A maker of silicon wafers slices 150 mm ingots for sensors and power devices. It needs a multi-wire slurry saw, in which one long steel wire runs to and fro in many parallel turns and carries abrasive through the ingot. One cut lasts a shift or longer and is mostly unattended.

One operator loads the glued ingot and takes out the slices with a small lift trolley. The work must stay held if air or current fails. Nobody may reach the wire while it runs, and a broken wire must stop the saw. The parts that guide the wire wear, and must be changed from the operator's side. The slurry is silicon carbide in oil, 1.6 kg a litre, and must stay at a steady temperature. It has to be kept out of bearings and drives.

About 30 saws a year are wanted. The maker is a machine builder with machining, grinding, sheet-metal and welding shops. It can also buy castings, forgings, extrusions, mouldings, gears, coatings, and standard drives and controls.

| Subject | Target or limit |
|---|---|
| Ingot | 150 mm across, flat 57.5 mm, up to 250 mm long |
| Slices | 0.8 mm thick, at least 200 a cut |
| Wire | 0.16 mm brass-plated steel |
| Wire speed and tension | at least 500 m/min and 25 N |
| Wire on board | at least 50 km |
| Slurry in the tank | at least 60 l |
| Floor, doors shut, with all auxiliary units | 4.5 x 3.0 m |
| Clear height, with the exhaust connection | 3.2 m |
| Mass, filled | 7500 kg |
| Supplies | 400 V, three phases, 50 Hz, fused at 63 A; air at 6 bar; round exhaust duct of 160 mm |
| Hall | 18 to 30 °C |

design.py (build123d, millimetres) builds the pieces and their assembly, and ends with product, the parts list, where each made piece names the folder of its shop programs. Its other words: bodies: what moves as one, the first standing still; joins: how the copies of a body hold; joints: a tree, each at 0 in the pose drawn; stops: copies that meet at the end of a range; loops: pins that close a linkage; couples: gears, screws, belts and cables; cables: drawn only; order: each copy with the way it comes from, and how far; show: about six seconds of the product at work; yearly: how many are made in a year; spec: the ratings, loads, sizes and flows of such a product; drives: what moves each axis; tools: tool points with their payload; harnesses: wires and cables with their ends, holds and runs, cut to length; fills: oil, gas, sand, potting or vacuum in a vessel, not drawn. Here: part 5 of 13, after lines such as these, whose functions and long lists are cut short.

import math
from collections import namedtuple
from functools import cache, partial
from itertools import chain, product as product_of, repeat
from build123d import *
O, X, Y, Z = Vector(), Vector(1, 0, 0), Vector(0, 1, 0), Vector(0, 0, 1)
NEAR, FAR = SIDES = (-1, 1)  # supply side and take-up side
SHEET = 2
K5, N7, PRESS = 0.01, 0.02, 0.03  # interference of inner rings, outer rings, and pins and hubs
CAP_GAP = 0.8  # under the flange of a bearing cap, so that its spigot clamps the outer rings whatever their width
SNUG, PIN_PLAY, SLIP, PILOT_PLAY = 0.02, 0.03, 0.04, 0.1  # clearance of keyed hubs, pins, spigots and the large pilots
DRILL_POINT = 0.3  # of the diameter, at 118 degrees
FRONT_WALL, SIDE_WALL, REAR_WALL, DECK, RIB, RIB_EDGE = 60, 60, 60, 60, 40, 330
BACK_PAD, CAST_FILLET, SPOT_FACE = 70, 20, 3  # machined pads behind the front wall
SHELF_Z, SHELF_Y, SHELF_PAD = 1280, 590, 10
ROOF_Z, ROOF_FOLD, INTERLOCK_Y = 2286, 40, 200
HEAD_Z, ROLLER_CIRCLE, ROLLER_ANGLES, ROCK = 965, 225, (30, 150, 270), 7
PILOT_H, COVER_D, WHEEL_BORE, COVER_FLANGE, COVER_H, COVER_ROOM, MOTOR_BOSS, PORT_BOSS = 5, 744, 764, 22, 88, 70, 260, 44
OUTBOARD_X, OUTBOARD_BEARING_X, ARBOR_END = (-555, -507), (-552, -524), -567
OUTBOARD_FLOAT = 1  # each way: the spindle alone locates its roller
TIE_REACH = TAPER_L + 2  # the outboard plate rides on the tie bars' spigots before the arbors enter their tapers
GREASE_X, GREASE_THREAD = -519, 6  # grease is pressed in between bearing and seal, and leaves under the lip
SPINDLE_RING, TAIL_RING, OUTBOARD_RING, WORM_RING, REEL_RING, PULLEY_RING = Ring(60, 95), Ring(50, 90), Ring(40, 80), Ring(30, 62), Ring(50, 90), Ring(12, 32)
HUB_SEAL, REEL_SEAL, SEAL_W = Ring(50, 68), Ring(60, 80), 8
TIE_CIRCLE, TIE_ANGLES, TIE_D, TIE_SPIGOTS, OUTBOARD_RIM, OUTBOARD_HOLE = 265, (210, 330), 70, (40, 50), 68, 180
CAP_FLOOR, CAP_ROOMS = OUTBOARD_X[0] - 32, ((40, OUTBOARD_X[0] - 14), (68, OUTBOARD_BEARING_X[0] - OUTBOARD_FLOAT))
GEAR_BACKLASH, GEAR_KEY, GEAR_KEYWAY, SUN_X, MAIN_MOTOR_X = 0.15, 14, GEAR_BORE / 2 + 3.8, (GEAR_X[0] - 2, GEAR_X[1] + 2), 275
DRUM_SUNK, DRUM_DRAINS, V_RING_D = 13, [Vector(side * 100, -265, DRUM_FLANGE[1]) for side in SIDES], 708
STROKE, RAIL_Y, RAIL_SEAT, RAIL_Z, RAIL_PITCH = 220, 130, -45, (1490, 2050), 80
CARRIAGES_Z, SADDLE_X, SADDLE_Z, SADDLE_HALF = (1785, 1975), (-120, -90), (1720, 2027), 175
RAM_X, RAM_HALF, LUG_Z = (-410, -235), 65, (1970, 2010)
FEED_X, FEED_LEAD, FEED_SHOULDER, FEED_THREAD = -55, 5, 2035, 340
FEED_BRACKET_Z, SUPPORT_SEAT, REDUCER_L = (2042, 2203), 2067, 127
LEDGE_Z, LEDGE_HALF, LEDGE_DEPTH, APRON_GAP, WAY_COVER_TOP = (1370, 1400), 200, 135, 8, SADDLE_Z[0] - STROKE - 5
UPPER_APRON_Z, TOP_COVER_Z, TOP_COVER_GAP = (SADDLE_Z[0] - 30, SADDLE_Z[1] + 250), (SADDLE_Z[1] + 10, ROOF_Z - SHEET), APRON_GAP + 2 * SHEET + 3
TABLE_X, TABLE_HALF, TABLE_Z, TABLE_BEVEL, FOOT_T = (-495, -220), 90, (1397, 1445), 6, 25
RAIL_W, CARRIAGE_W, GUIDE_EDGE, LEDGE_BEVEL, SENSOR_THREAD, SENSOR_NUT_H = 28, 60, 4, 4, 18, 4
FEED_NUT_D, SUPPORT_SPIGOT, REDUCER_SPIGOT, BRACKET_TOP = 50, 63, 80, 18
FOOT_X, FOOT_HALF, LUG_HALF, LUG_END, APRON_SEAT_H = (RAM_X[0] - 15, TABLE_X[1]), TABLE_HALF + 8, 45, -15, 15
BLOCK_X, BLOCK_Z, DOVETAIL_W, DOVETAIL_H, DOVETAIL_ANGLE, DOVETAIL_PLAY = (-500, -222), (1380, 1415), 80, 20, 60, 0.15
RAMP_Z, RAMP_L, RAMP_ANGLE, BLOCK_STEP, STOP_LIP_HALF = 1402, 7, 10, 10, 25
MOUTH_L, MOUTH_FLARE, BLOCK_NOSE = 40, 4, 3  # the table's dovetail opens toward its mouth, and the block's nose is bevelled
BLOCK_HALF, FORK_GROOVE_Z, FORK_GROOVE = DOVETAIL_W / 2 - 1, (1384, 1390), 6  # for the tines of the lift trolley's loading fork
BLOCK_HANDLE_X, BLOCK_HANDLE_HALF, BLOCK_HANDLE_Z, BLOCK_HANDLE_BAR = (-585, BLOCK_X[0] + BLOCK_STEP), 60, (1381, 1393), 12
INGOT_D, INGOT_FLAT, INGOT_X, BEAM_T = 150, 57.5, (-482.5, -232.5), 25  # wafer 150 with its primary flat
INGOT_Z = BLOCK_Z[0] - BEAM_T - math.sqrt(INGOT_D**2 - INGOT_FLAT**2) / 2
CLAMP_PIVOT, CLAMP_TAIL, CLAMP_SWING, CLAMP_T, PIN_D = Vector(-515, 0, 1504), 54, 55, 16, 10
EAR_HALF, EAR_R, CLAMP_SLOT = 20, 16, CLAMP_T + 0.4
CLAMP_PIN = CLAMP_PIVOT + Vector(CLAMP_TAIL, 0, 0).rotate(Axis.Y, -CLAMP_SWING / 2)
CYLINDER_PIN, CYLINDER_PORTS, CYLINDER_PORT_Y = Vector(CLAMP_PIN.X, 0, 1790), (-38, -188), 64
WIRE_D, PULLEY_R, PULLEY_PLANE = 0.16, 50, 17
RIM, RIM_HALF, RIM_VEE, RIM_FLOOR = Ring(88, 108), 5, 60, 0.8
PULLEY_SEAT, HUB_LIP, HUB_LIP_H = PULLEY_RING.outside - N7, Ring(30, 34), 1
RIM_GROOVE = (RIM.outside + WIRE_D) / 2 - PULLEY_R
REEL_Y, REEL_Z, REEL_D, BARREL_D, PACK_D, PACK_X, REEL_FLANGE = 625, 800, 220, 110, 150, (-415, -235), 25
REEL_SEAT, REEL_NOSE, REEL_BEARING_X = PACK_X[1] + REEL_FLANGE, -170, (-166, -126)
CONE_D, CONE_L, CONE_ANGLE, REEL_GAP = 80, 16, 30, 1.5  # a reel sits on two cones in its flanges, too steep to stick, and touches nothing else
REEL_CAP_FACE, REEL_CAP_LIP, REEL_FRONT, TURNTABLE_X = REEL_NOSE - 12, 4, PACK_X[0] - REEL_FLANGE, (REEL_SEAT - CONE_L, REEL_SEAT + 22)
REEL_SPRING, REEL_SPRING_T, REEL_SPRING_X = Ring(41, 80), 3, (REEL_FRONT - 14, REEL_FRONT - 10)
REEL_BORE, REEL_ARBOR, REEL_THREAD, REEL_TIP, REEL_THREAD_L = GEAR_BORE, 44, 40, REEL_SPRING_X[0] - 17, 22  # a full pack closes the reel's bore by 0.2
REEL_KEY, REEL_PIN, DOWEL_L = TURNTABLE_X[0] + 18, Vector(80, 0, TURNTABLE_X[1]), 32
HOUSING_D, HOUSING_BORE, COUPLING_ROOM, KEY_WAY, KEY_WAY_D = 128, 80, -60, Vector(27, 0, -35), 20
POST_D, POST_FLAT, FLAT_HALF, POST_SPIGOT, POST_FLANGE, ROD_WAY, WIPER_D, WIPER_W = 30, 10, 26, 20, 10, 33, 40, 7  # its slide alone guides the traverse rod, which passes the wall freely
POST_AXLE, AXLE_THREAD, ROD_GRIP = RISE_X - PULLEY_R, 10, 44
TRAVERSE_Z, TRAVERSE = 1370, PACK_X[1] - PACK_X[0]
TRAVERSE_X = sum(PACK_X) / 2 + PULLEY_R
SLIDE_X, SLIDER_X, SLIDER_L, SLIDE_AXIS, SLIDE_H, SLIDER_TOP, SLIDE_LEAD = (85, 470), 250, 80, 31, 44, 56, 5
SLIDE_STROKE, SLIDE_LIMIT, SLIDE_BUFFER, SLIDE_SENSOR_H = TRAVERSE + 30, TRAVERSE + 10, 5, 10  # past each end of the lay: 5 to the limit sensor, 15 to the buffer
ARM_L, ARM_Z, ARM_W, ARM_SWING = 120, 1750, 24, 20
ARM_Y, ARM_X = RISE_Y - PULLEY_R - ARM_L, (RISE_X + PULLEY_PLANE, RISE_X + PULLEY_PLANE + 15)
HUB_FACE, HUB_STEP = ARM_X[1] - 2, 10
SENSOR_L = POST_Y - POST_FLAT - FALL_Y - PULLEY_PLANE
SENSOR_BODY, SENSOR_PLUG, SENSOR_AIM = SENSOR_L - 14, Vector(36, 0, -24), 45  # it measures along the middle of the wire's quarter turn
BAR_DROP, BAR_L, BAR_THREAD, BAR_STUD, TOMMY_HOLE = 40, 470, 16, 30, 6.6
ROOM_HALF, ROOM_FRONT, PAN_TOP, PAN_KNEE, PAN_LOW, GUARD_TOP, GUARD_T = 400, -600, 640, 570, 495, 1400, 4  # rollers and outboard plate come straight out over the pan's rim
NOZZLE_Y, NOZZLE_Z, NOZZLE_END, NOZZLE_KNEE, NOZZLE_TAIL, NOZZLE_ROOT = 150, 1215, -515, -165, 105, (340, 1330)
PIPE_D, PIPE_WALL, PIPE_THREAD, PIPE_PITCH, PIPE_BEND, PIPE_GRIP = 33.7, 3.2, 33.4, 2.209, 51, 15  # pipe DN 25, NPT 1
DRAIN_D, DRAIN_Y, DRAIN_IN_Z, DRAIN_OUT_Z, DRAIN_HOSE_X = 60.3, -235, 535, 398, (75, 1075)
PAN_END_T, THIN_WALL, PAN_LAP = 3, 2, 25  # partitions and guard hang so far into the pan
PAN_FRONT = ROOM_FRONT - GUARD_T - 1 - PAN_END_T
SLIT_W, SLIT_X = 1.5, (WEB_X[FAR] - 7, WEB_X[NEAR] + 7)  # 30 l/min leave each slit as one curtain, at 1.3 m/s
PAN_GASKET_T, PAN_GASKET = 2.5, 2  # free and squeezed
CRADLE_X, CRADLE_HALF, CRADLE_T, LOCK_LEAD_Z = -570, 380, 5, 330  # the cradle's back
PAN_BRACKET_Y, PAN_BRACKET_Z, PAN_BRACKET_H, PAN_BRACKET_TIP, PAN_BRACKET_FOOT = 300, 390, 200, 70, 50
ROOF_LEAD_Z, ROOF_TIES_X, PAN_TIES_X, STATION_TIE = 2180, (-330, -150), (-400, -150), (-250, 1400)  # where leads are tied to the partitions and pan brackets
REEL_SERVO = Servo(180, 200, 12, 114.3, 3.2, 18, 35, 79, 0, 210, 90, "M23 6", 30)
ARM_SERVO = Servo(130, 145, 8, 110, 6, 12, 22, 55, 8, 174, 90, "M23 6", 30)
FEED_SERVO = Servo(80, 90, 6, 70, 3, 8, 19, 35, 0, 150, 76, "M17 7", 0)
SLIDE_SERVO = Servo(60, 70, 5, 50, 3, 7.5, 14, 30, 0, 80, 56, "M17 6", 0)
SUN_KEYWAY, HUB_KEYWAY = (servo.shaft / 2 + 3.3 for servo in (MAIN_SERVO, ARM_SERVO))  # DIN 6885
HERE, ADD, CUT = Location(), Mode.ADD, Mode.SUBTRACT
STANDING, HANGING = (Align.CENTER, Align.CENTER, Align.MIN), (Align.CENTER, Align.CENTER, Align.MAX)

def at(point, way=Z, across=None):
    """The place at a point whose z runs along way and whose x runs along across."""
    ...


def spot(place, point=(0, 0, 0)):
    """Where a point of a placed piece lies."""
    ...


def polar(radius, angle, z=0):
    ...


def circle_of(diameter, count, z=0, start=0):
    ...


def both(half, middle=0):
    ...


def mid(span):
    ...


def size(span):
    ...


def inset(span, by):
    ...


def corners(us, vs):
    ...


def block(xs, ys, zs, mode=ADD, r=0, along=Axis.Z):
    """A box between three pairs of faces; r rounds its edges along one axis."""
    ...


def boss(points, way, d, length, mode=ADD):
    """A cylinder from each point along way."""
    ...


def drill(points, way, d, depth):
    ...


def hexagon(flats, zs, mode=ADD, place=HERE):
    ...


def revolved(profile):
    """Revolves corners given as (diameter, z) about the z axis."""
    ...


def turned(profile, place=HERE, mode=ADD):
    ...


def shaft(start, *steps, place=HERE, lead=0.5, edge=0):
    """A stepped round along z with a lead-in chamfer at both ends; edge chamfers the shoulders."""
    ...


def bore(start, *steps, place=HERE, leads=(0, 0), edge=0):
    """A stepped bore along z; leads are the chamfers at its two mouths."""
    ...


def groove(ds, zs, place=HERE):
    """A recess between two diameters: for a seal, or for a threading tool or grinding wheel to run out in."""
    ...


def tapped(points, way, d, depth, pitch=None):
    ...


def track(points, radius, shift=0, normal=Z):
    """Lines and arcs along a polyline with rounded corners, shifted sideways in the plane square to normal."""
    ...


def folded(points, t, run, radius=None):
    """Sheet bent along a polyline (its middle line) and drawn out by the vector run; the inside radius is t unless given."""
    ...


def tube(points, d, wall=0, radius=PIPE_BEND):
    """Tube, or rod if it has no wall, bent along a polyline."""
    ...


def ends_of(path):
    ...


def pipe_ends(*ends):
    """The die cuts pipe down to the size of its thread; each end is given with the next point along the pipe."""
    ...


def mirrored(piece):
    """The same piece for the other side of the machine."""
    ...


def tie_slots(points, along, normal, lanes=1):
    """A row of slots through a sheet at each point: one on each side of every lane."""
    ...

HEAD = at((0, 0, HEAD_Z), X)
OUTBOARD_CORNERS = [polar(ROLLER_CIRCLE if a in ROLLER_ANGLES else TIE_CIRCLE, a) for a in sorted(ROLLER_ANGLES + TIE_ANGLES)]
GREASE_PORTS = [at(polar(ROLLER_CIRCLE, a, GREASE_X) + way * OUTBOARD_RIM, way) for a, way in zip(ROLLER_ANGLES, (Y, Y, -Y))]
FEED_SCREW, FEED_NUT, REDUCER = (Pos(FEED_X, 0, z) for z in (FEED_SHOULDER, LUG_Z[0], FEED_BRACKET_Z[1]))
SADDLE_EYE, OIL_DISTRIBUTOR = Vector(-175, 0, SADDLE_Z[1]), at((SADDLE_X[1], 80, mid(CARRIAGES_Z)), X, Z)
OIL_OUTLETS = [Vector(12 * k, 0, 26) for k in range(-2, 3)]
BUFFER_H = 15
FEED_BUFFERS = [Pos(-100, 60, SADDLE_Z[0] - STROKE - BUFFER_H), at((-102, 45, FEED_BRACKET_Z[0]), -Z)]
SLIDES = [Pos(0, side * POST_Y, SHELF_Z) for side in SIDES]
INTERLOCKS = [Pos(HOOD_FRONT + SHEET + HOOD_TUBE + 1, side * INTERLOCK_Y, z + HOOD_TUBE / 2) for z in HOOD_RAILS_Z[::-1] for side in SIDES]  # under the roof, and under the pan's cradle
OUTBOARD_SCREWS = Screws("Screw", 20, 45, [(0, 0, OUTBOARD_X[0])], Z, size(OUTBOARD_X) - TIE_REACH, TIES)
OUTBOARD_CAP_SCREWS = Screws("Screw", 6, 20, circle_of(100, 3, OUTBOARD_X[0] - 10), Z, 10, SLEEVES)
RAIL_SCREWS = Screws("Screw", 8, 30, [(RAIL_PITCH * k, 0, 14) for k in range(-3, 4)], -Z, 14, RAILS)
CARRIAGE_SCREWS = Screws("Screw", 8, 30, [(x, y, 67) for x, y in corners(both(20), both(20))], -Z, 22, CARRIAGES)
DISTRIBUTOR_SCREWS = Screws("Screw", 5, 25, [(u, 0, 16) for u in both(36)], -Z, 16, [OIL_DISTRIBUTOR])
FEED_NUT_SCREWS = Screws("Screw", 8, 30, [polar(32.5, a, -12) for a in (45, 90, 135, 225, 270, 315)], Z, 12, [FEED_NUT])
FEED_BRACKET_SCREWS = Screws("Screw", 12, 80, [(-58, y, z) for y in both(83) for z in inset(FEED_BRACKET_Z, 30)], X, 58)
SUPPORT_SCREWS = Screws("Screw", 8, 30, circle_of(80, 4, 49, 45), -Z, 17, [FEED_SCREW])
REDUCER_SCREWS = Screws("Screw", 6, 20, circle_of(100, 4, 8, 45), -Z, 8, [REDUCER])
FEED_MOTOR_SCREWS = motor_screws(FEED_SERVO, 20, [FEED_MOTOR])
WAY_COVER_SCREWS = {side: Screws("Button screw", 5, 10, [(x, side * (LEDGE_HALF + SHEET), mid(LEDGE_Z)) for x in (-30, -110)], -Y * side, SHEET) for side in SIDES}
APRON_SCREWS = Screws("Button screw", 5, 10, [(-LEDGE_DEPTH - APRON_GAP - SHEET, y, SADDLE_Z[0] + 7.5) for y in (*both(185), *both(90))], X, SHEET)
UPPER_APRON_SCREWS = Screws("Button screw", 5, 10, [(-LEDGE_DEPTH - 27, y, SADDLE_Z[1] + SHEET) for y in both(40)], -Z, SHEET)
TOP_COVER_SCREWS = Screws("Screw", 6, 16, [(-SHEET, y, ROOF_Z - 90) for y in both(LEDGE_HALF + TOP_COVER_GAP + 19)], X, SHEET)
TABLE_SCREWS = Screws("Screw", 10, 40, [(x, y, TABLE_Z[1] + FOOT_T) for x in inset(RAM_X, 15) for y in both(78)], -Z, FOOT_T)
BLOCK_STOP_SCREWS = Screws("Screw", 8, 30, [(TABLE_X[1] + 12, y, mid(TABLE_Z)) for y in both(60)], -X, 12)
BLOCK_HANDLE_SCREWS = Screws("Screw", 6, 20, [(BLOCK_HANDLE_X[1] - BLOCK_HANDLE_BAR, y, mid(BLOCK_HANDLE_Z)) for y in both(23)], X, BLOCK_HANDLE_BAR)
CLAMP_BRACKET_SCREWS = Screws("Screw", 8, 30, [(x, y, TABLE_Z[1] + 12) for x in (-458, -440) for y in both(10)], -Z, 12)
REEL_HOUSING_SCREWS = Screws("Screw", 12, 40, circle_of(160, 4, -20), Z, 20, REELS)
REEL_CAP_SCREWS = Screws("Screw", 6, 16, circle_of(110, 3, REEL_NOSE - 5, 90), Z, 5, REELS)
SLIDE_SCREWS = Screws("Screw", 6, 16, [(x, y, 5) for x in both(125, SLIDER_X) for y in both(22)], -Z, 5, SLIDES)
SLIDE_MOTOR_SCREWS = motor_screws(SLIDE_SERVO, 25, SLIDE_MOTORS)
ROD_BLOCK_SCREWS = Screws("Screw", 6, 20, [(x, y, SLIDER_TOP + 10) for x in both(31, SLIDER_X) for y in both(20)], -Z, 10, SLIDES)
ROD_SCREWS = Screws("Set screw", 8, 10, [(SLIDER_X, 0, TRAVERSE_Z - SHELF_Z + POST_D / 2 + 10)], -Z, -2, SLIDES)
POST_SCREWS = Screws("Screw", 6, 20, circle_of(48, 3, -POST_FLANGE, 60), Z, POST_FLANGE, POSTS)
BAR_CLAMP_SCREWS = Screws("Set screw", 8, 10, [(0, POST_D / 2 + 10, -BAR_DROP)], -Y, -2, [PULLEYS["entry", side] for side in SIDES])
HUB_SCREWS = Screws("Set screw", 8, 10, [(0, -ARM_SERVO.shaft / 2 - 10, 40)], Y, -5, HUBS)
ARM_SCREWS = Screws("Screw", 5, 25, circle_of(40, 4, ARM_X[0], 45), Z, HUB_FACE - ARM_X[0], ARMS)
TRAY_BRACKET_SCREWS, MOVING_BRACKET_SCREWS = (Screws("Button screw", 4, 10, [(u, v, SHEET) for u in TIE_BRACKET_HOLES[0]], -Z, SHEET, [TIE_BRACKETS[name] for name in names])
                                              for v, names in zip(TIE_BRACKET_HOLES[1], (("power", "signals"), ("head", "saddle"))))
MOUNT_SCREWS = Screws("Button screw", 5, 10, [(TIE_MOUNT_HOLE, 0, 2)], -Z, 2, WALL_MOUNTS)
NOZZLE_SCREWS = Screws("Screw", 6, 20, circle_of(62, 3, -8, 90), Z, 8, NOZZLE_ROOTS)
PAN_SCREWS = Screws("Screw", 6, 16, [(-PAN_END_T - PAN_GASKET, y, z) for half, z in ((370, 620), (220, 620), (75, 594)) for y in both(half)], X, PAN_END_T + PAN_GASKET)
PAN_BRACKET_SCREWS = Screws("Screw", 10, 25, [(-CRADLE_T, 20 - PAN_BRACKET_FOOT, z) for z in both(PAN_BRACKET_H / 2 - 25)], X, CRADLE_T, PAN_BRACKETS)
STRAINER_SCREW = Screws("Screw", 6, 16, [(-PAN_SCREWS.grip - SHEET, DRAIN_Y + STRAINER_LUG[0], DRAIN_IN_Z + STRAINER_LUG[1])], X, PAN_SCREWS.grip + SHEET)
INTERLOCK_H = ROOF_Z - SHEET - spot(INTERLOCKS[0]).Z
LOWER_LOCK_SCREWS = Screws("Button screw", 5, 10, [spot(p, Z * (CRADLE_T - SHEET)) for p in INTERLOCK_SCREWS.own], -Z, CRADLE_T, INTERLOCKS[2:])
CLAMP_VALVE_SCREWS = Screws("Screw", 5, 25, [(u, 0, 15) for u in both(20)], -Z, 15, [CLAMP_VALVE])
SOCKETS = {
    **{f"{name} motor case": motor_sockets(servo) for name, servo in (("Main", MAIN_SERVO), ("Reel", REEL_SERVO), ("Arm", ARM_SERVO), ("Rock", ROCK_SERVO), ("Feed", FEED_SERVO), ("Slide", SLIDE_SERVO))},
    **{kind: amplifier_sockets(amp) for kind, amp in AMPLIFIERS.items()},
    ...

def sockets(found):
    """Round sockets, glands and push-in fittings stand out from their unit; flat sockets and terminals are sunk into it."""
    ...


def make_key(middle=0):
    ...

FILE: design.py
def make_outboard_plate():
    front, back = OUTBOARD_X
    with BuildPart() as plate:
        with BuildSketch(Plane.XY.offset(front)):
            Polygon(*OUTBOARD_CORNERS, align=None)
            offset(amount=OUTBOARD_RIM)
            Circle(OUTBOARD_HOLE / 2, mode=CUT)  # takes the sling
        extrude(amount=size(OUTBOARD_X))
        for a in ROLLER_ANGLES:
            bore(front, (OUTBOARD_RING.outside, OUTBOARD_BEARING_X[1] + OUTBOARD_FLOAT), (HUB_SEAL.outside, back), place=Pos(polar(ROLLER_CIRCLE, a)), leads=(1, 1))
        drill([polar(TIE_CIRCLE, a, back) for a in TIE_ANGLES], -Z, TIE_SPIGOTS[0], TIE_REACH + 1)
        for port in GREASE_PORTS:
            bore(0, (GREASE_THREAD, 9), (5, OUTBOARD_RIM - HUB_SEAL.outside / 2 + 1), place=port * Rot(180, 0, 0))
        OUTBOARD_SCREWS.clear(HEAD)
        OUTBOARD_CAP_SCREWS.tap_blind(HEAD)
    return plate.part


def make_outboard_cap():
    seat = OUTBOARD_X[0]
    with BuildPart() as cap:
        shaft(seat - 36, (80, seat - 10), (118, seat), (OUTBOARD_RING.outside - 0.1, CAP_ROOMS[1][1]), edge=0.5)
        bore(CAP_FLOOR, *CAP_ROOMS, leads=(0, 0.5))
        OUTBOARD_CAP_SCREWS.clear()
    return cap.part


# ---------------------------------------------------------------- Feed and work clamp

def rail_section(play):
    half = [(14 + play, -play), (14 + play, 9), (10.25 + play, 12), (10.25 + play, 16), (14 + play, 19), (14 + play, 26 + play)]
    return half + [(-y, z) for y, z in reversed(half)]


def make_feed_rail():  # profile rail, size 30
    with BuildPart() as rail:
        with BuildSketch(Plane.YZ):
            Polygon(*rail_section(0), align=None)
        extrude(amount=size(RAIL_Z) / 2, both=True)
        RAIL_SCREWS.clear(sunk=12)
    return rail.part

def make_feed_carriage():
    with BuildPart() as carriage:
        block(both(35), both(30), (6, 45))
        block(both(48.5), both(29), (6, 43))  # end caps with wipers
        with BuildSketch(Plane.YZ):
            Polygon(*rail_section(0.1), align=None)
        extrude(amount=50, both=True, mode=CUT)
        CARRIAGE_SCREWS.tap()
    return carriage.part


def saddle_casting():
    bottom, top = SADDLE_Z
    foot = TABLE_Z[1] + FOOT_T + SPOT_FACE
    ram = [(SADDLE_X[0], bottom), (SADDLE_X[0], top), (-200, top), (RAM_X[0], 1820), (RAM_X[0], foot), (RAM_X[1], foot), (RAM_X[1], bottom - 60), (-175, bottom)]
    with BuildPart() as saddle:
        block(SADDLE_X, both(SADDLE_HALF), SADDLE_Z)
        with BuildSketch(Plane.XZ) as side_view:
            Polygon(*ram, align=None)
            fillet([v for v in side_view.vertices() if v.X < SADDLE_X[0] and v.Y > foot], 30)
        extrude(amount=RAM_HALF, both=True)
        fillet([edge for edge in saddle.edges().filter_by(Axis.Z) if edge.center().X > SADDLE_X[0] - 1 and abs(edge.center().Y) < RAM_HALF + 1], 15)
        for side in SIDES:  # pockets leave an I section
            with BuildPart(mode=CUT) as pocket:
                with BuildSketch(Plane.XZ.offset(side * 12)) as outline:
                    Polygon(*ram, align=None)
                    offset(amount=-24, kind=Kind.INTERSECTION)
                    fillet(outline.vertices(), 12)
                extrude(amount=side * RAM_HALF)
                fillet(pocket.faces().sort_by(lambda face: abs(face.center().Y))[0].edges(), 8)
        block((-LEDGE_DEPTH - APRON_GAP, SADDLE_X[1]), both(LEDGE_HALF + APRON_GAP), (bottom, bottom + APRON_SEAT_H), r=8)
        block((SADDLE_X[1], LUG_END), both(LUG_HALF), LUG_Z)
        block(FOOT_X, both(FOOT_HALF), (TABLE_Z[1], foot))
        block((CYLINDER_PIN.X - EAR_R, RAM_X[0]), both(EAR_HALF), both(EAR_R, CYLINDER_PIN.Z))
        # The near carriages and the table lie against machined edges
        block((SADDLE_X[1], SADDLE_X[1] + GUIDE_EDGE), (-SADDLE_HALF, -RAIL_Y - CARRIAGE_W / 2), SADDLE_Z)
        block(FOOT_X, (-FOOT_HALF, -TABLE_HALF), (TABLE_Z[1] - GUIDE_EDGE, TABLE_Z[1]))
    return saddle.part


def make_saddle():
    with BuildPart() as saddle:
        add(saddle_casting())
        block(both(EAR_R, CYLINDER_PIN.X), both(CLAMP_SLOT / 2), both(EAR_R, CYLINDER_PIN.Z), CUT)
        drill([CYLINDER_PIN - Y * EAR_HALF], Y, PIN_D - PRESS, 2 * EAR_HALF)
        drill([spot(FEED_NUT)], Z, FEED_NUT_D, size(LUG_Z))
        tapped([SADDLE_EYE], -Z, 12, 24)  # for an eye bolt
        CARRIAGE_SCREWS.clear(HERE, sunk=8)
        TABLE_SCREWS.clear(sunk=SPOT_FACE)
        for screws in (FEED_NUT_SCREWS, APRON_SCREWS, UPPER_APRON_SCREWS, DISTRIBUTOR_SCREWS, MOVING_BRACKET_SCREWS, MOUNT_SCREWS):
            screws.tap_blind(HERE)
    return saddle.part


def make_oil_distributor():
    with BuildPart() as distributor:
        block(both(44), both(9), (0, 16), r=2)
        boss(OIL_OUTLETS, -Z, 9, 10)
        boss([(44, 0, 8)], X, 9, 10)
        DISTRIBUTOR_SCREWS.clear()
    return distributor.part


def make_feed_screw():
    with BuildPart() as screw:
        shaft(-FEED_THREAD, (32, 0), (25, 65), (20, 95))
    return screw.part


def make_feed_nut():
    with BuildPart() as nut:
        shaft(-12, (80, 0), (FEED_NUT_D - SNUG, 40))
        block(both(31), both(40), (-12, 40), Mode.INTERSECT)
        bore(-12, (32.4, 40))
        FEED_NUT_SCREWS.clear()
    return nut.part


def make_screw_support():  # FK25
    seat = SUPPORT_SEAT - FEED_SHOULDER
    with BuildPart() as support:
        shaft(2, (SUPPORT_SPIGOT - SNUG, seat), (98, 59))
        block(both(39.5), both(39.5), (0, 60), Mode.INTERSECT)
        bore(2, (36.2, 59))
        SUPPORT_SCREWS.clear(sunk=10)
    return support.part


def make_feed_bracket():
    bottom, top = FEED_BRACKET_Z
    with BuildPart() as bracket:
        block((-115, 0), both(65), FEED_BRACKET_Z)
        block((-FEED_BRACKET_SCREWS.grip, 0), both(100), FEED_BRACKET_Z)
        block((-115, 0), both(52), (SUPPORT_SEAT, top - BRACKET_TOP), CUT, 11, Axis.X)
        bore(bottom, (SUPPORT_SPIGOT, SUPPORT_SEAT), (REDUCER_SPIGOT, top), place=Pos(FEED_X, 0), leads=(0, 1))
        tapped([spot(FEED_BUFFERS[1])], Z, 6, 14)
        FEED_BRACKET_SCREWS.clear()
        SUPPORT_SCREWS.tap(HERE, through=SUPPORT_SEAT - bottom)
        REDUCER_SCREWS.tap(HERE, through=BRACKET_TOP)
    return bracket.part


def make_reducer_case():
    with BuildPart() as case:
        shaft(-10, (REDUCER_SPIGOT - SNUG, 0), (86, REDUCER_L - 1))
        block(both(45), both(45), (0, 8), r=6)
        block(both(45), both(45), (REDUCER_L - 25, REDUCER_L), r=6)
        bore(-10, (22.2, 70), (36.2, REDUCER_L - 4), (FEED_SERVO.spigot, REDUCER_L))
        REDUCER_SCREWS.clear()
        FEED_MOTOR_SCREWS.tap(REDUCER)
    return case.part


def make_reducer_output():
    with BuildPart() as output:
        shaft(-48, (22, 69.9), (12, 80))
    return output.part


def make_reducer_input():
    with BuildPart() as hub:
        shaft(70.1, (36, REDUCER_L - 5))
        bore(70, (12.2, 80.2))
        block(both(0.5), (0, 18), (REDUCER_L - 30, REDUCER_L), CUT)  # clamp hub
        bore(REDUCER_L - 42, (FEED_SERVO.shaft, REDUCER_L))
    return hub.part


def make_position_sensor():
    with BuildPart() as sensor:
        shaft(0, (SENSOR_THREAD, 80), (12, 92))
    return sensor.part


def make_sensor_nut():
    with BuildPart() as nut:
        hexagon(24, (0, SENSOR_NUT_H))
        Hole(SENSOR_THREAD / 2)
    return nut.part


def make_feed_stop():
    height = spot(FEED_BUFFERS[0]).Z - LEDGE_Z[1]
    with BuildPart() as stop:
        shaft(-16, (10, 0), (20, height), lead=1, edge=0.5)
        groove((7.7, 11), (-3, 0))
        tapped([(0, 0, height)], -Z, 6, 14)
        drill([(0, -10, 30)], Y, TOMMY_HOLE, 20)
    return stop.part


def make_buffer():
    with BuildPart() as buffer:
        shaft(-10, (6, 0), (20, BUFFER_H))
    return buffer.part


def way_section(gap, back, z):
    """Middle line of a cover that is open toward the wall and stands so far off the ledge."""
    front, half = -LEDGE_DEPTH - gap - SHEET / 2, LEDGE_HALF + gap + SHEET / 2
    return [(back, -half, z), (front, -half, z), (front, half, z), (back, half, z)]


def make_way_cover():
    with BuildPart() as cover:
        folded(way_section(0, 0, LEDGE_Z[0]), SHEET, Z * (WAY_COVER_TOP - LEDGE_Z[0]))
        for screws in WAY_COVER_SCREWS.values():
            screws.clear()
    return cover.part


def make_way_apron():
    """Hangs from the saddle and slides down over the way cover."""
    zs = (WAY_COVER_TOP - 20, SADDLE_Z[0] + 15)
    with BuildPart() as apron:
        folded(way_section(APRON_GAP, -3, zs[0]), SHEET, Z * size(zs))
        block(both(20, -LEDGE_DEPTH), both(RAM_HALF + 3), both(22, SADDLE_Z[0] + 20), CUT, 2, Axis.X)
        APRON_SCREWS.clear()
    return apron.part


def make_upper_apron():
    """Laps over the way apron and rises into the top cover, so that screw and rails are shut in over the whole stroke."""
    section, top = way_section(APRON_GAP + SHEET, -3, UPPER_APRON_Z[0]), SADDLE_Z[1]
    front, tab = section[1][0], RAM_HALF - 3
    with BuildPart() as apron:
        folded(section, SHEET, Z * size(UPPER_APRON_Z))
        block(both(5, front), both(RAM_HALF + 1.5), (UPPER_APRON_Z[0], top + 8), CUT)
        folded([(front, -tab, top + 8), (front, -tab, top + SHEET / 2), (front - 26, -tab, top + SHEET / 2)], SHEET, Y * 2 * tab)
        drill([spot(screw) for screw in APRON_SCREWS.own], -X, 12, SHEET)
        UPPER_APRON_SCREWS.clear()
    return apron.part


def make_top_way_cover():
    section = [Vector(p) for p in way_section(TOP_COVER_GAP, -SHEET / 2, TOP_COVER_Z[0])]
    with BuildPart() as cover:
        folded([section[0] - Y * 31, *section, section[-1] + Y * 31], SHEET, Z * size(TOP_COVER_Z))
        block((-10, 0), both(ROOM_HALF), (ROOF_Z - ROOF_FOLD - 4, ROOF_Z), CUT)  # clears the roof's fold
        TOP_COVER_SCREWS.clear()
    return cover.part


def dovetail(play, down):
    """Corners of the 60 degree dovetail, from its top down by so much."""
    wide, narrow = DOVETAIL_W / 2 + play, DOVETAIL_W / 2 + play - down / math.tan(math.radians(DOVETAIL_ANGLE))
    return [(narrow, BLOCK_Z[1] - down), (wide, BLOCK_Z[1]), (-wide, BLOCK_Z[1]), (-narrow, BLOCK_Z[1] - down)]


def make_table():
    with BuildPart() as table:
        block(TABLE_X, both(TABLE_HALF), TABLE_Z)
        chamfer(table.edges().filter_by(Axis.X).group_by(Axis.Z)[0], TABLE_BEVEL)
        with BuildSketch(Plane.YZ.offset(TABLE_X[0])):
            Polygon(*dovetail(DOVETAIL_PLAY, DOVETAIL_H), align=None)
            with Locations((0, TABLE_Z[0])):
                Rectangle(DOVETAIL_W - 19, 10)  # blunts the lips
        extrude(amount=size(TABLE_X), mode=CUT)
        for x, flare in ((TABLE_X[0], MOUTH_FLARE), (TABLE_X[0] + MOUTH_L, 0)):
            with BuildSketch(Plane.YZ.offset(x)):
                Polygon(*dovetail(DOVETAIL_PLAY + flare, DOVETAIL_H), align=None)
        loft(ruled=True, mode=CUT)
        for screws in (TABLE_SCREWS, BLOCK_STOP_SCREWS, CLAMP_BRACKET_SCREWS):
            screws.tap_blind()
    return table.part


def on_ramp(end, inward):
    """x and z of the ramp under an end of the mounting block. Clamp arm and stop meet these ramps, and wedge the block up against the table."""
    return BLOCK_X[end > 0] - end * inward, RAMP_Z + (RAMP_L - inward) * math.tan(math.radians(RAMP_ANGLE))


STOP_RAMP = [on_ramp(FAR, inward) for inward in (RAMP_L + 1, 1)]


def make_block_stop():
    (tip, _), (_, top), bottom = *STOP_RAMP, RAMP_Z - 10
    with BuildPart() as stop:
        with BuildSketch(Plane.XZ):
            Polygon((TABLE_X[1], top), *STOP_RAMP[::-1], (tip, bottom), (TABLE_X[1], bottom), align=None)
        extrude(amount=STOP_LIP_HALF, both=True)
        block((TABLE_X[1], TABLE_X[1] + 12), both(75), (bottom, TABLE_Z[1]), r=5, along=Axis.X)
        BLOCK_STOP_SCREWS.clear()
    return stop.part


def make_mounting_block():
    with BuildPart() as holder:
        block(BLOCK_X, both(DOVETAIL_W / 2), (BLOCK_Z[0], BLOCK_Z[1] - DOVETAIL_H))
        with BuildSketch(Plane.YZ.offset(BLOCK_X[0])):
            Polygon(*dovetail(0, DOVETAIL_H), align=None)
        extrude(amount=size(BLOCK_X))
        block(BLOCK_X, both(BLOCK_HALF), BLOCK_Z, Mode.INTERSECT, 3)  # blunts the dovetail's edges and leads it in
        for end, x, shoulder in zip(SIDES, BLOCK_X, inset(BLOCK_X, BLOCK_STEP)):
            with BuildSketch(Plane.XZ):
                Polygon(on_ramp(end, 0), on_ramp(end, RAMP_L), (shoulder, RAMP_Z), (shoulder, BLOCK_Z[0]), (x, BLOCK_Z[0]), align=None)
            extrude(amount=DOVETAIL_W, both=True, mode=CUT)
        with BuildSketch(Plane.XZ), Locations((BLOCK_X[1], BLOCK_Z[1])):
            RegularPolygon(BLOCK_NOSE, 4)
        extrude(amount=DOVETAIL_W, both=True, mode=CUT)
        for y in both(BLOCK_HALF):
            block(BLOCK_X, both(FORK_GROOVE, y), FORK_GROOVE_Z, CUT)
        BLOCK_HANDLE_SCREWS.tap_blind()
    return holder.part


def make_block_handle():
    """Pushes the block home and pulls it out onto the fork. The clamp arm swings through between its two feet."""
    xs, ys = BLOCK_HANDLE_X, both(BLOCK_HANDLE_HALF)
    with BuildPart() as handle:
        block(xs, ys, BLOCK_HANDLE_Z, r=BLOCK_HANDLE_BAR + 8)
        block(inset(xs, BLOCK_HANDLE_BAR), inset(ys, BLOCK_HANDLE_BAR), BLOCK_HANDLE_Z, CUT, 8)
        block((mid(xs), xs[1]), both(CLAMP_T / 2 + 4), BLOCK_HANDLE_Z, CUT)
        BLOCK_HANDLE_SCREWS.clear()
    return handle.part


def make_beam():
    with BuildPart() as beam:
        block(INGOT_X, both(INGOT_FLAT / 2), (BLOCK_Z[0] - BEAM_T, BLOCK_Z[0]))
    return beam.part


def make_ingot():
    with BuildPart() as ingot:
        boss([(INGOT_X[0], 0, INGOT_Z)], X, INGOT_D, size(INGOT_X))
        block(INGOT_X, both(INGOT_D), (BLOCK_Z[0] - BEAM_T, BLOCK_Z[0]), CUT)
    return ingot.part


def make_clamp_bracket():
    x, z, seat, heel = CLAMP_PIVOT.X, CLAMP_PIVOT.Z, TABLE_Z[1], TABLE_X[0] + 66
    deck = seat + CLAMP_BRACKET_SCREWS.grip
    with BuildPart() as bracket:
        with BuildSketch(Plane.XZ) as ear:
            Polygon((TABLE_X[0], seat), (heel, seat), (heel, deck), (x + 31, deck), (x + 11, z + 15), (x - 15, z + 15), (x - 15, z - 10), (TABLE_X[0], deck + 6), align=None)
            fillet([v for v in ear.vertices() if v.Y > seat and v.X < heel], 9)
        extrude(amount=EAR_HALF, both=True)
        block(both(50, x), both(CLAMP_SLOT / 2), (deck, z + 20), CUT)
        drill([CLAMP_PIVOT - Y * EAR_HALF], Y, PIN_D - PRESS, 2 * EAR_HALF)
        CLAMP_BRACKET_SCREWS.clear()
    return bracket.part


def make_clamp_arm():
    x, z = CLAMP_PIVOT.X, CLAMP_PIVOT.Z
    tip, sole = on_ramp(NEAR, RAMP_L), RAMP_Z - 8
    with BuildPart() as arm:
        with BuildSketch(Plane.XZ):
            Polygon((x - 12, z), (x - 8, sole), (tip[0], sole), tip, on_ramp(NEAR, -6), (x + 12, z), align=None)
            with Locations(Pos(x, z) * Rot(0, 0, CLAMP_SWING / 2) * Pos(CLAMP_TAIL / 2, 0)):
                SlotCenterToCenter(CLAMP_TAIL, 22)
            with Locations((x, z)):
                Circle(14)
            offset(amount=7)
            offset(amount=-7)  # rounds the inside corners
        extrude(amount=CLAMP_T / 2, both=True)
        drill([CLAMP_PIVOT - Y * 10, CLAMP_PIN - Y * 10], Y, PIN_D + PIN_PLAY, 20)
    return arm.part


def make_clamp_cylinder():
    """Hangs from its eye at the origin. A spring round the rod, under the piston, keeps the arm shut without air."""
    with BuildPart() as barrel:
        shaft(-215, (32, -200), (70, -175), (66, -50), (70, -25))
        block(both(12), both(CLAMP_T / 2), (-40, 12), r=8, along=Axis.Y)
        for z in CYLINDER_PORTS:
            boss([(0, 20, z)], Y, 14, CYLINDER_PORT_Y - 20)
            block((-11, 30), (38, 58), both(11, z), r=4)  # pilot-operated check valve
        drill([(0, -10, 0)], Y, PIN_D + 0.1, 20)
        bore(-215, (20.1, -60))
    return barrel.part


def make_clamp_rod():
    """Rises from its clevis pin at the origin."""
    with BuildPart() as rod:
        block(both(11), both(16), (-11, 36), r=6, along=Axis.Y)
        block(both(12), both(CLAMP_SLOT / 2), (-12, 22), CUT)
        boss([(0, 0, 36)], Z, 20, 160)
        drill([(0, -16, 0)], Y, PIN_D, 32)
    return rod.part


def make_clamp_valve():
    with BuildPart() as valve:
        block(both(35), both(14), (0, 30), r=2)
        for side in SIDES:
            block((side * 35, side * 85), both(11), (2, 34), r=2)  # solenoids
            block(both(7, side * 10), (14, 29), (8, 20), r=2)  # elbows
        sockets(SOCKETS["Clamp valve"])
        CLAMP_VALVE_SCREWS.clear(sunk=15)
    return valve.part


# ---------------------------------------------------------------- Reels, traversers, tension arms and pulleys

def make_reel_housing():
    with BuildPart() as housing:
        shaft(REEL_NOSE, (HOUSING_D, -20), (188, 0), (REEL_SERVO.spigot - SLIP, 15), lead=1, edge=1)
        groove((REEL_SERVO.spigot - 0.7, REEL_SERVO.spigot), (0, 3))
        bore(REEL_NOSE, (REEL_RING.outside, REEL_BEARING_X[1]), (HOUSING_BORE, COUPLING_ROOM), (92, 15), leads=(1, 1))
        drill([KEY_WAY], -Y, KEY_WAY_D, 70)  # for the key of the coupling; it points down, and drains the housing
        REEL_HOUSING_SCREWS.clear()
        REEL_CAP_SCREWS.tap_blind()
    return housing.part


def make_reel_cap():
    with BuildPart() as cap:
        shaft(REEL_CAP_FACE, (HOUSING_D, REEL_NOSE - CAP_GAP), (REEL_RING.outside - 0.1, REEL_BEARING_X[0]), edge=0.5)
        bore(REEL_CAP_FACE, (REEL_SEAL.bore + 2, REEL_CAP_FACE + REEL_CAP_LIP), (REEL_SEAL.outside, REEL_BEARING_X[0]), leads=(0.5, 0.5))
        REEL_CAP_SCREWS.clear(sunk=7)
    return cap.part


def make_reel_spindle():
    """Its front is the arbor: a reel slides on loosely, and is clamped between two cones by one nut from the operator's side."""
    (front, back), relief = REEL_BEARING_X, REEL_TIP + REEL_THREAD_L
    with BuildPart() as spindle:
        shaft(REEL_TIP, (REEL_THREAD, relief + 3), (REEL_ARBOR - SLIP, TURNTABLE_X[0] - 1), (REEL_BORE + PRESS, TURNTABLE_X[1]),
              (REEL_SEAL.bore - SNUG, front), (REEL_RING.bore + K5, back), (REEL_RING.bore, back + 16), (REEL_SERVO.shaft, -16), lead=1, edge=1)
        for d, z in ((REEL_ARBOR, TURNTABLE_X[0] - 4), (REEL_BORE, TURNTABLE_X[1] - 3), (REEL_RING.bore, front)):
            groove((d - 0.6, d + 0.4), (z, z + 3))
        groove((37.7, 41), (relief, relief + 3))
        groove((47.7, 51), (back - 2, back + 1))
        add(make_key(REEL_KEY), mode=CUT)
    return spindle.part


def cone_d(depth):
    """The diameter of a reel's cone so far inside its face."""
    return CONE_D - 2 * depth * math.tan(math.radians(CONE_ANGLE))


def make_turntable():
    with BuildPart() as table:
        shaft(TURNTABLE_X[0], (cone_d(CONE_L), cone_d(-REEL_GAP), REEL_SEAT + REEL_GAP), (REEL_D, TURNTABLE_X[1]), lead=1, edge=1)
        bore(TURNTABLE_X[0], (REEL_BORE, TURNTABLE_X[1]), leads=(0, 1))
        block((0, GEAR_KEYWAY), both(GEAR_KEY / 2), TURNTABLE_X, CUT)
        drill([REEL_PIN], -Z, PIN_D - PRESS, DOWEL_L)
    return table.part


def make_reel():
    """The barrel is thick and hardened, for the wound wire squeezes it hard. The cones drive it, and the turntable's pin keeps it from creeping."""
    hole, depth = PIN_D + 1.5, CONE_L + 1
    floors, throats = (inset((REEL_FRONT, REEL_SEAT), by) for by in (depth + 3, depth))
    with BuildPart() as reel:
        shaft(REEL_FRONT, (BARREL_D, REEL_D, REEL_FRONT + 15), (REEL_D, PACK_X[0]), (BARREL_D, PACK_X[1]), (REEL_D, REEL_SEAT), lead=1)
        bore(REEL_FRONT, (CONE_D, cone_d(depth), throats[0]), (cone_d(depth), floors[0]))
        bore(floors[0], (REEL_BORE, floors[1]), leads=(2, 2))
        bore(floors[1], (cone_d(depth), throats[1]), (cone_d(depth), CONE_D, REEL_SEAT))
        add(at((REEL_PIN.X, 0, REEL_SEAT), -Z) * revolved([(0, 0), (hole, 0), (hole, 13), (0, 13 + DRILL_POINT * hole)]), mode=CUT)
    return reel.part


def make_reel_cone():
    """Slides on the arbor, and centres the front of the reel. The fingers take it by its collar."""
    tip = REEL_FRONT + CONE_L
    with BuildPart() as cone:
        shaft(REEL_SPRING_X[1], (CONE_D + 14, REEL_FRONT - REEL_GAP), (cone_d(-REEL_GAP), cone_d(CONE_L), tip), lead=1, edge=0.5)
        bore(REEL_SPRING_X[1], (REEL_ARBOR, tip), leads=(1, 1))
    return cone.part


def make_reel_spring():
    """The nut presses it from 5.3 to 4 high, with 8 kN. It gives as the squeezed barrel grows longer, so that the nut stays free."""
    (inside, outside), (nut, cone) = REEL_SPRING, REEL_SPRING_X
    with BuildPart() as spring:
        turned([(inside, nut), (inside + 4, nut), (outside, cone - REEL_SPRING_T), (outside, cone), (outside - 4, cone), (inside, nut + REEL_SPRING_T)])
    return spring.part

def make_slide_body():
    reach = both((SLIDE_STROKE + SLIDER_L) / 2 + SLIDE_BUFFER, SLIDER_X)
    with BuildPart() as body:
        block(SLIDE_X, both(43), (0, SLIDE_H))
        block((reach[1] + 20, SLIDE_X[1]), both(31), (0, 2 * SLIDE_AXIS))  # motor adapter
        block(reach, both(31), (12, SLIDE_H), CUT)
        block(reach, both(34), (24, 32), CUT)  # ball tracks
        for x, way in zip(reach, (X, -X)):
            boss([(x, 0, SLIDE_AXIS)], way, 25, SLIDE_BUFFER)  # its urethane buffers
        bore(SLIDE_X[0] + 4, (15.2, reach[1] + 20), (32, SLIDE_X[1] - 4), (SLIDE_SERVO.spigot, SLIDE_X[1]), place=at(Z * SLIDE_AXIS, X))
        limits = both((SLIDE_LIMIT + SLIDER_L) / 2, SLIDER_X)
        for x in limits:
            block(both(15, x), both(5, -37.5), (SLIDE_H, SLIDE_H + SLIDE_SENSOR_H), r=1.5)  # a sensor looks at the slider's flank; the rear one is also the home switch
        block((limits[0], SLIDE_X[1] - 25), (-42, -34), (SLIDE_H, SLIDE_H + 6))  # the duct of their leads
        block(both(10, SLIDE_X[1] - 35), (-34, -31), (SLIDE_H, SLIDE_H + 6))
        sockets(SOCKETS["Slide body"])
        SLIDE_SCREWS.clear(sunk=7)
        SLIDE_MOTOR_SCREWS.tap(SLIDES[0])
    return body.part


def make_slider():
    xs = both(SLIDER_L / 2, SLIDER_X)
    with BuildPart() as slider:
        block(xs, both(30.9), (13, SLIDER_TOP))
        block(xs, both(33.9), (24.1, 31.9))
        drill([(xs[0], 0, SLIDE_AXIS)], X, 15.4, SLIDER_L)
        ROD_BLOCK_SCREWS.tap()
    return slider.part


def make_slide_screw():
    with BuildPart() as screw:
        shaft(SLIDE_X[0] + 5, (15, SLIDE_X[1] - 45), (30, SLIDE_X[1] - 10))  # with its clamp coupling
        bore(SLIDE_X[1] - 32, (SLIDE_SERVO.shaft, SLIDE_X[1]))
        block(both(0.5), (0, 15), (SLIDE_X[1] - 28, SLIDE_X[1]), CUT)
    return screw.part


def make_rod_block():
    axis = TRAVERSE_Z - SHELF_Z
    with BuildPart() as holder:
        block(both(SLIDER_L / 2, SLIDER_X), both(28), (SLIDER_TOP, SLIDER_TOP + 10))
        block(both(ROD_GRIP / 2, SLIDER_X), both(28), (SLIDER_TOP, axis + 27))
        drill([(SLIDER_X - ROD_GRIP / 2, 0, axis)], X, POST_D, ROD_GRIP)
        ROD_BLOCK_SCREWS.clear()
        ROD_SCREWS.tap()
    return holder.part


def pulley_seat(z):
    """A flat and a tapped hole near the tip of a round bar."""
    block((POST_FLAT, POST_D), both(POST_D), both(FLAT_HALF, z), CUT)
    drill([(POST_FLAT, 0, z)], -X, AXLE_THREAD, POST_D)


def make_traverse_rod():
    with BuildPart() as rod:
        shaft(TRAVERSE_X - 16, (POST_D - SLIP, SLIDER_X + 25), lead=1)
        pulley_seat(TRAVERSE_X)
    return rod.part


def make_pulley_post():
    with BuildPart() as post:
        shaft(POST_AXLE - 16, (POST_D, -POST_FLANGE), (63, 0), (POST_SPIGOT - SLIP, PILOT_H), lead=1, edge=0.5)
        groove((POST_SPIGOT - 0.6, POST_SPIGOT), (0, 2))
        pulley_seat(POST_AXLE)
        POST_SCREWS.clear()
    return post.part


def make_guide_bar():
    with BuildPart() as bar:
        shaft(-BAR_L, (POST_D - SLIP, 0), (BAR_THREAD, BAR_STUD), lead=1.5, edge=0.5)
        groove((13, BAR_THREAD + 1), (0, 5))
        drill([(0, -POST_D / 2, -40)], Y, TOMMY_HOLE, POST_D)
    return bar.part


def make_bar_clamp():
    """Slides along the guide bar to the first or last groove of the web."""
    with BuildPart() as clamp:
        block(both(18), both(27), (-BAR_DROP - 25, 0), r=4, along=Axis.X)
        bore(-18, (POST_D, 18), place=at(-Z * BAR_DROP, X), leads=(0, 1))
        drill([O], -Z, AXLE_THREAD, 30)
        BAR_CLAMP_SCREWS.tap()
    return clamp.part


def make_tension_sensor():
    """It is turned until its flats lie along the pull of the wire, and held by them while the lock nut on its stud is drawn against the post."""
    with BuildPart() as sensor:
        shaft(-SENSOR_L - 16, (AXLE_THREAD, -SENSOR_BODY), (46, -6), (24, 0))
        with Locations((0, 0, -15)), PolarLocations(41 / 2 + 5, 4, SENSOR_AIM):
            Box(10, 30, 15, align=STANDING, mode=CUT)
        boss([SENSOR_PLUG], -X, 12, 16)
        bore(-19, (AXLE_THREAD, 0))
    return sensor.part


def make_arm_hub():
    with BuildPart() as hub:
        shaft(HUB_FACE, (HUB_SEAL.bore - SLIP, FRONT_WALL))
        bore(HUB_FACE, (30, HUB_STEP), (ARM_SERVO.shaft + SNUG, FRONT_WALL), leads=(0.5, 1))
        block(both(ARM_SERVO.key / 2), (0, HUB_KEYWAY), (ARM_X[1], FRONT_WALL), CUT)
        ARM_SCREWS.tap_blind()
        HUB_SCREWS.tap()
    return hub.part


def make_tension_arm():
    with BuildPart() as arm:
        with BuildSketch(Plane.XY.offset(ARM_X[0])) as outline:
            Circle(29)
            with Locations((ARM_L / 2, 0)):
                SlotCenterToCenter(ARM_L, ARM_W)
            fillet(outline.vertices().filter_by_position(Axis.X, 10, 40), 10)
            with Locations((ARM_L, 0)):
                Circle(AXLE_THREAD / 2, mode=CUT)
            with Locations(*[(45 + 17 * k, 0) for k in range(4)]):
                Circle(6, mode=CUT)  # lighten the arm
        extrude(amount=size(ARM_X))
        bore(HUB_FACE, (HUB_SEAL.bore, ARM_X[1]))
        ARM_SCREWS.clear()
    return arm.part


def pulley_hub(lip_bore, lip_h):
    face = PULLEY_PLANE + 8
    with BuildPart() as hub:
        shaft(PULLEY_PLANE - 10, (42, PULLEY_PLANE - RIM_HALF), (RIM.bore, PULLEY_PLANE + RIM_HALF), (42, face), (HUB_LIP.outside, HUB_LIP.outside, face + lip_h))
        bore(PULLEY_PLANE - 10, (28, PULLEY_PLANE - 8), (PULLEY_SEAT, face), (lip_bore, face + lip_h))
        drill(circle_of(64, 6), Z, 14, 30)
    return hub.part


def make_pulley_hub():
    """Its lip is rolled over the bearing's outer ring."""
    return pulley_hub(HUB_LIP.bore, HUB_LIP_H)


def make_pulley_rim():
    lip = RIM_FLOOR / 2 + RIM_GROOVE * math.tan(math.radians(RIM_VEE / 2))
    with BuildPart() as rim:
        turned(corners(RIM, both(RIM_HALF, PULLEY_PLANE)))
        turned([(RIM.outside, -lip), *[(RIM.outside - 2 * RIM_GROOVE, z) for z in both(RIM_FLOOR / 2)], (RIM.outside, lip)], Pos(0, 0, PULLEY_PLANE), CUT)
    return rim.part


def make_shoulder_screw(sizes):
    top = sizes.length + sizes.head_h
    with BuildPart() as screw:
        shaft(-sizes.reach, (sizes.thread, 0), (sizes.d, sizes.length), (sizes.head, top))
        hexagon(sizes.key, (top - 5, top), CUT)
    return screw.part


# ---------------------------------------------------------------- Wet room

def pan_section(x):
    """Middle line of the pan's trough, lowest at the drain."""
    half = ROOM_HALF + 1.5 * SHEET + 0.5
    return [(x, -half, PAN_TOP), (x, -half, PAN_KNEE), (x, DRAIN_Y, PAN_LOW), (x, half, PAN_KNEE), (x, half, PAN_TOP)]


def pan_end(x):
    inside = track(pan_section(x), 1.5 * SHEET, SHEET / 2, X)
    return Face(Wire([*inside, Edge.make_line(inside[-1] @ 1, inside[0] @ 0)]))


def make_pan_trough():
    with BuildPart() as trough:
        folded(pan_section(-PAN_GASKET), SHEET, X * (PAN_FRONT + PAN_GASKET))
    return trough.part


def make_pan_front():
    with BuildPart() as end:
        extrude(pan_end(PAN_FRONT), PAN_END_T, dir=X)
    return end.part


def pan_back(x, t, drain):
    with BuildPart() as end:
        extrude(pan_end(x), t, dir=-X)
        drill([(x, 0, HEAD_Z)], -X, V_RING_D + 6, t)
        drill([(x, DRAIN_Y, DRAIN_IN_Z)], -X, drain, t)
        drill([*map(spot, PAN_SCREWS.own), spot(STRAINER_SCREW.own[0], -Z * SHEET)], X, PAN_SCREWS.metric.hole, PAN_END_T + PAN_GASKET_T)
    return end.part


def make_pan_back():
    return pan_back(-PAN_GASKET, PAN_END_T, DRAIN_D + 0.1)


def make_pan_gasket():
    """Keeps the slurry that runs down the frame's wall from getting behind the pan."""
    return pan_back(PAN_GASKET_T - PAN_GASKET, PAN_GASKET_T, DRAIN_D + 0.7)


def make_pan_cradle():
    """The front of the pan lies in it. The lower guard locks hang under its flange, where the pan keeps them dry."""
    lock, x = spot(INTERLOCKS[2], Z * INTERLOCK_H), CRADLE_X - CRADLE_T / 2
    underside = track(pan_section(CRADLE_X), 1.5 * SHEET, -SHEET / 2, X)
    with BuildPart() as cradle:
        folded([(x, -CRADLE_HALF, PAN_KNEE), *[(u, -CRADLE_HALF, lock.Z + CRADLE_T / 2) for u in (x, lock.X + 3)]], CRADLE_T, Y * 2 * CRADLE_HALF)
        extrude(Face(Wire([*underside, Edge.make_line(underside[-1] @ 1, underside[0] @ 0)])), CRADLE_T, dir=-X, mode=CUT)
        LOWER_LOCK_SCREWS.clear(HERE)
    return cradle.part


def make_pan_bracket():
    """Carries the cradle from the frame's wall."""
    root, tip = PAN_BRACKET_H / 2, PAN_BRACKET_TIP / 2
    with BuildPart() as bracket:
        folded([(CRADLE_X, 0, -root), (-CRADLE_T / 2, 0, -root), (-CRADLE_T / 2, -PAN_BRACKET_FOOT, -root)], CRADLE_T, Z * PAN_BRACKET_H)
        with BuildSketch(Plane.XZ):
            Polygon((CRADLE_X, tip), (-PAN_BRACKET_FOOT, root), (CRADLE_X, root), align=None)
            mirror(about=Plane.XZ)
        extrude(amount=CRADLE_T, both=True, mode=CUT)
        tie_slots([X * x for x in PAN_TIES_X], X, Y)
        PAN_BRACKET_SCREWS.clear()
    return bracket.part


def make_drain_hose():
    start, end = DRAIN_HOSE_X
    with BuildPart() as hose:
        tube([(start, DRAIN_Y, DRAIN_IN_Z), (start + 110, DRAIN_Y, DRAIN_IN_Z), (end - 260, DRAIN_Y, DRAIN_OUT_Z), (end, DRAIN_Y, DRAIN_OUT_Z)], DRAIN_D + 10, 5, 400)
    return hose.part


def make_hose_clip(d, on=None):
    with BuildPart() as clip:
        shaft(0, (d + 3, 14), lead=0.3)
        block((d / 2, d / 2 + 10), both(12), (1, 13), r=3, along=Axis.Y)  # worm housing
        bore(0, (on or d, 14))
    return clip.part


def nozzle_path(side):
    root, jets = (side * NOZZLE_ROOT[0], NOZZLE_ROOT[1]), (side * NOZZLE_Y, NOZZLE_Z)
    return [Vector(NOZZLE_TAIL, *root), Vector(NOZZLE_KNEE, *root), Vector(NOZZLE_KNEE, *jets), Vector(NOZZLE_END, *jets)]


@cache
def make_near_nozzle():
    with BuildPart() as nozzle:
        tube(nozzle_path(NEAR), PIPE_D, PIPE_WALL)
        pipe_ends(*ends_of(nozzle_path(NEAR)))
        with BuildSketch(Plane((mid(SLIT_X), -NOZZLE_Y, NOZZLE_Z))):
            SlotOverall(size(SLIT_X), SLIT_W)
        extrude(amount=-PIPE_D, mode=CUT)
    return nozzle.part


def make_far_nozzle():
    return mirrored(make_near_nozzle())


def make_nozzle_flange():
    with BuildPart() as flange:
        boss([O], -Z, 86, 8)
        bore(-8, (PIPE_D + 0.1, 0))
        NOZZLE_SCREWS.clear()
    return flange.part


def make_pipe_cap():
    with BuildPart() as cap:
        hexagon(41, (-PIPE_GRIP, 8))
        bore(-PIPE_GRIP, (PIPE_THREAD, 3))
    return cap.part
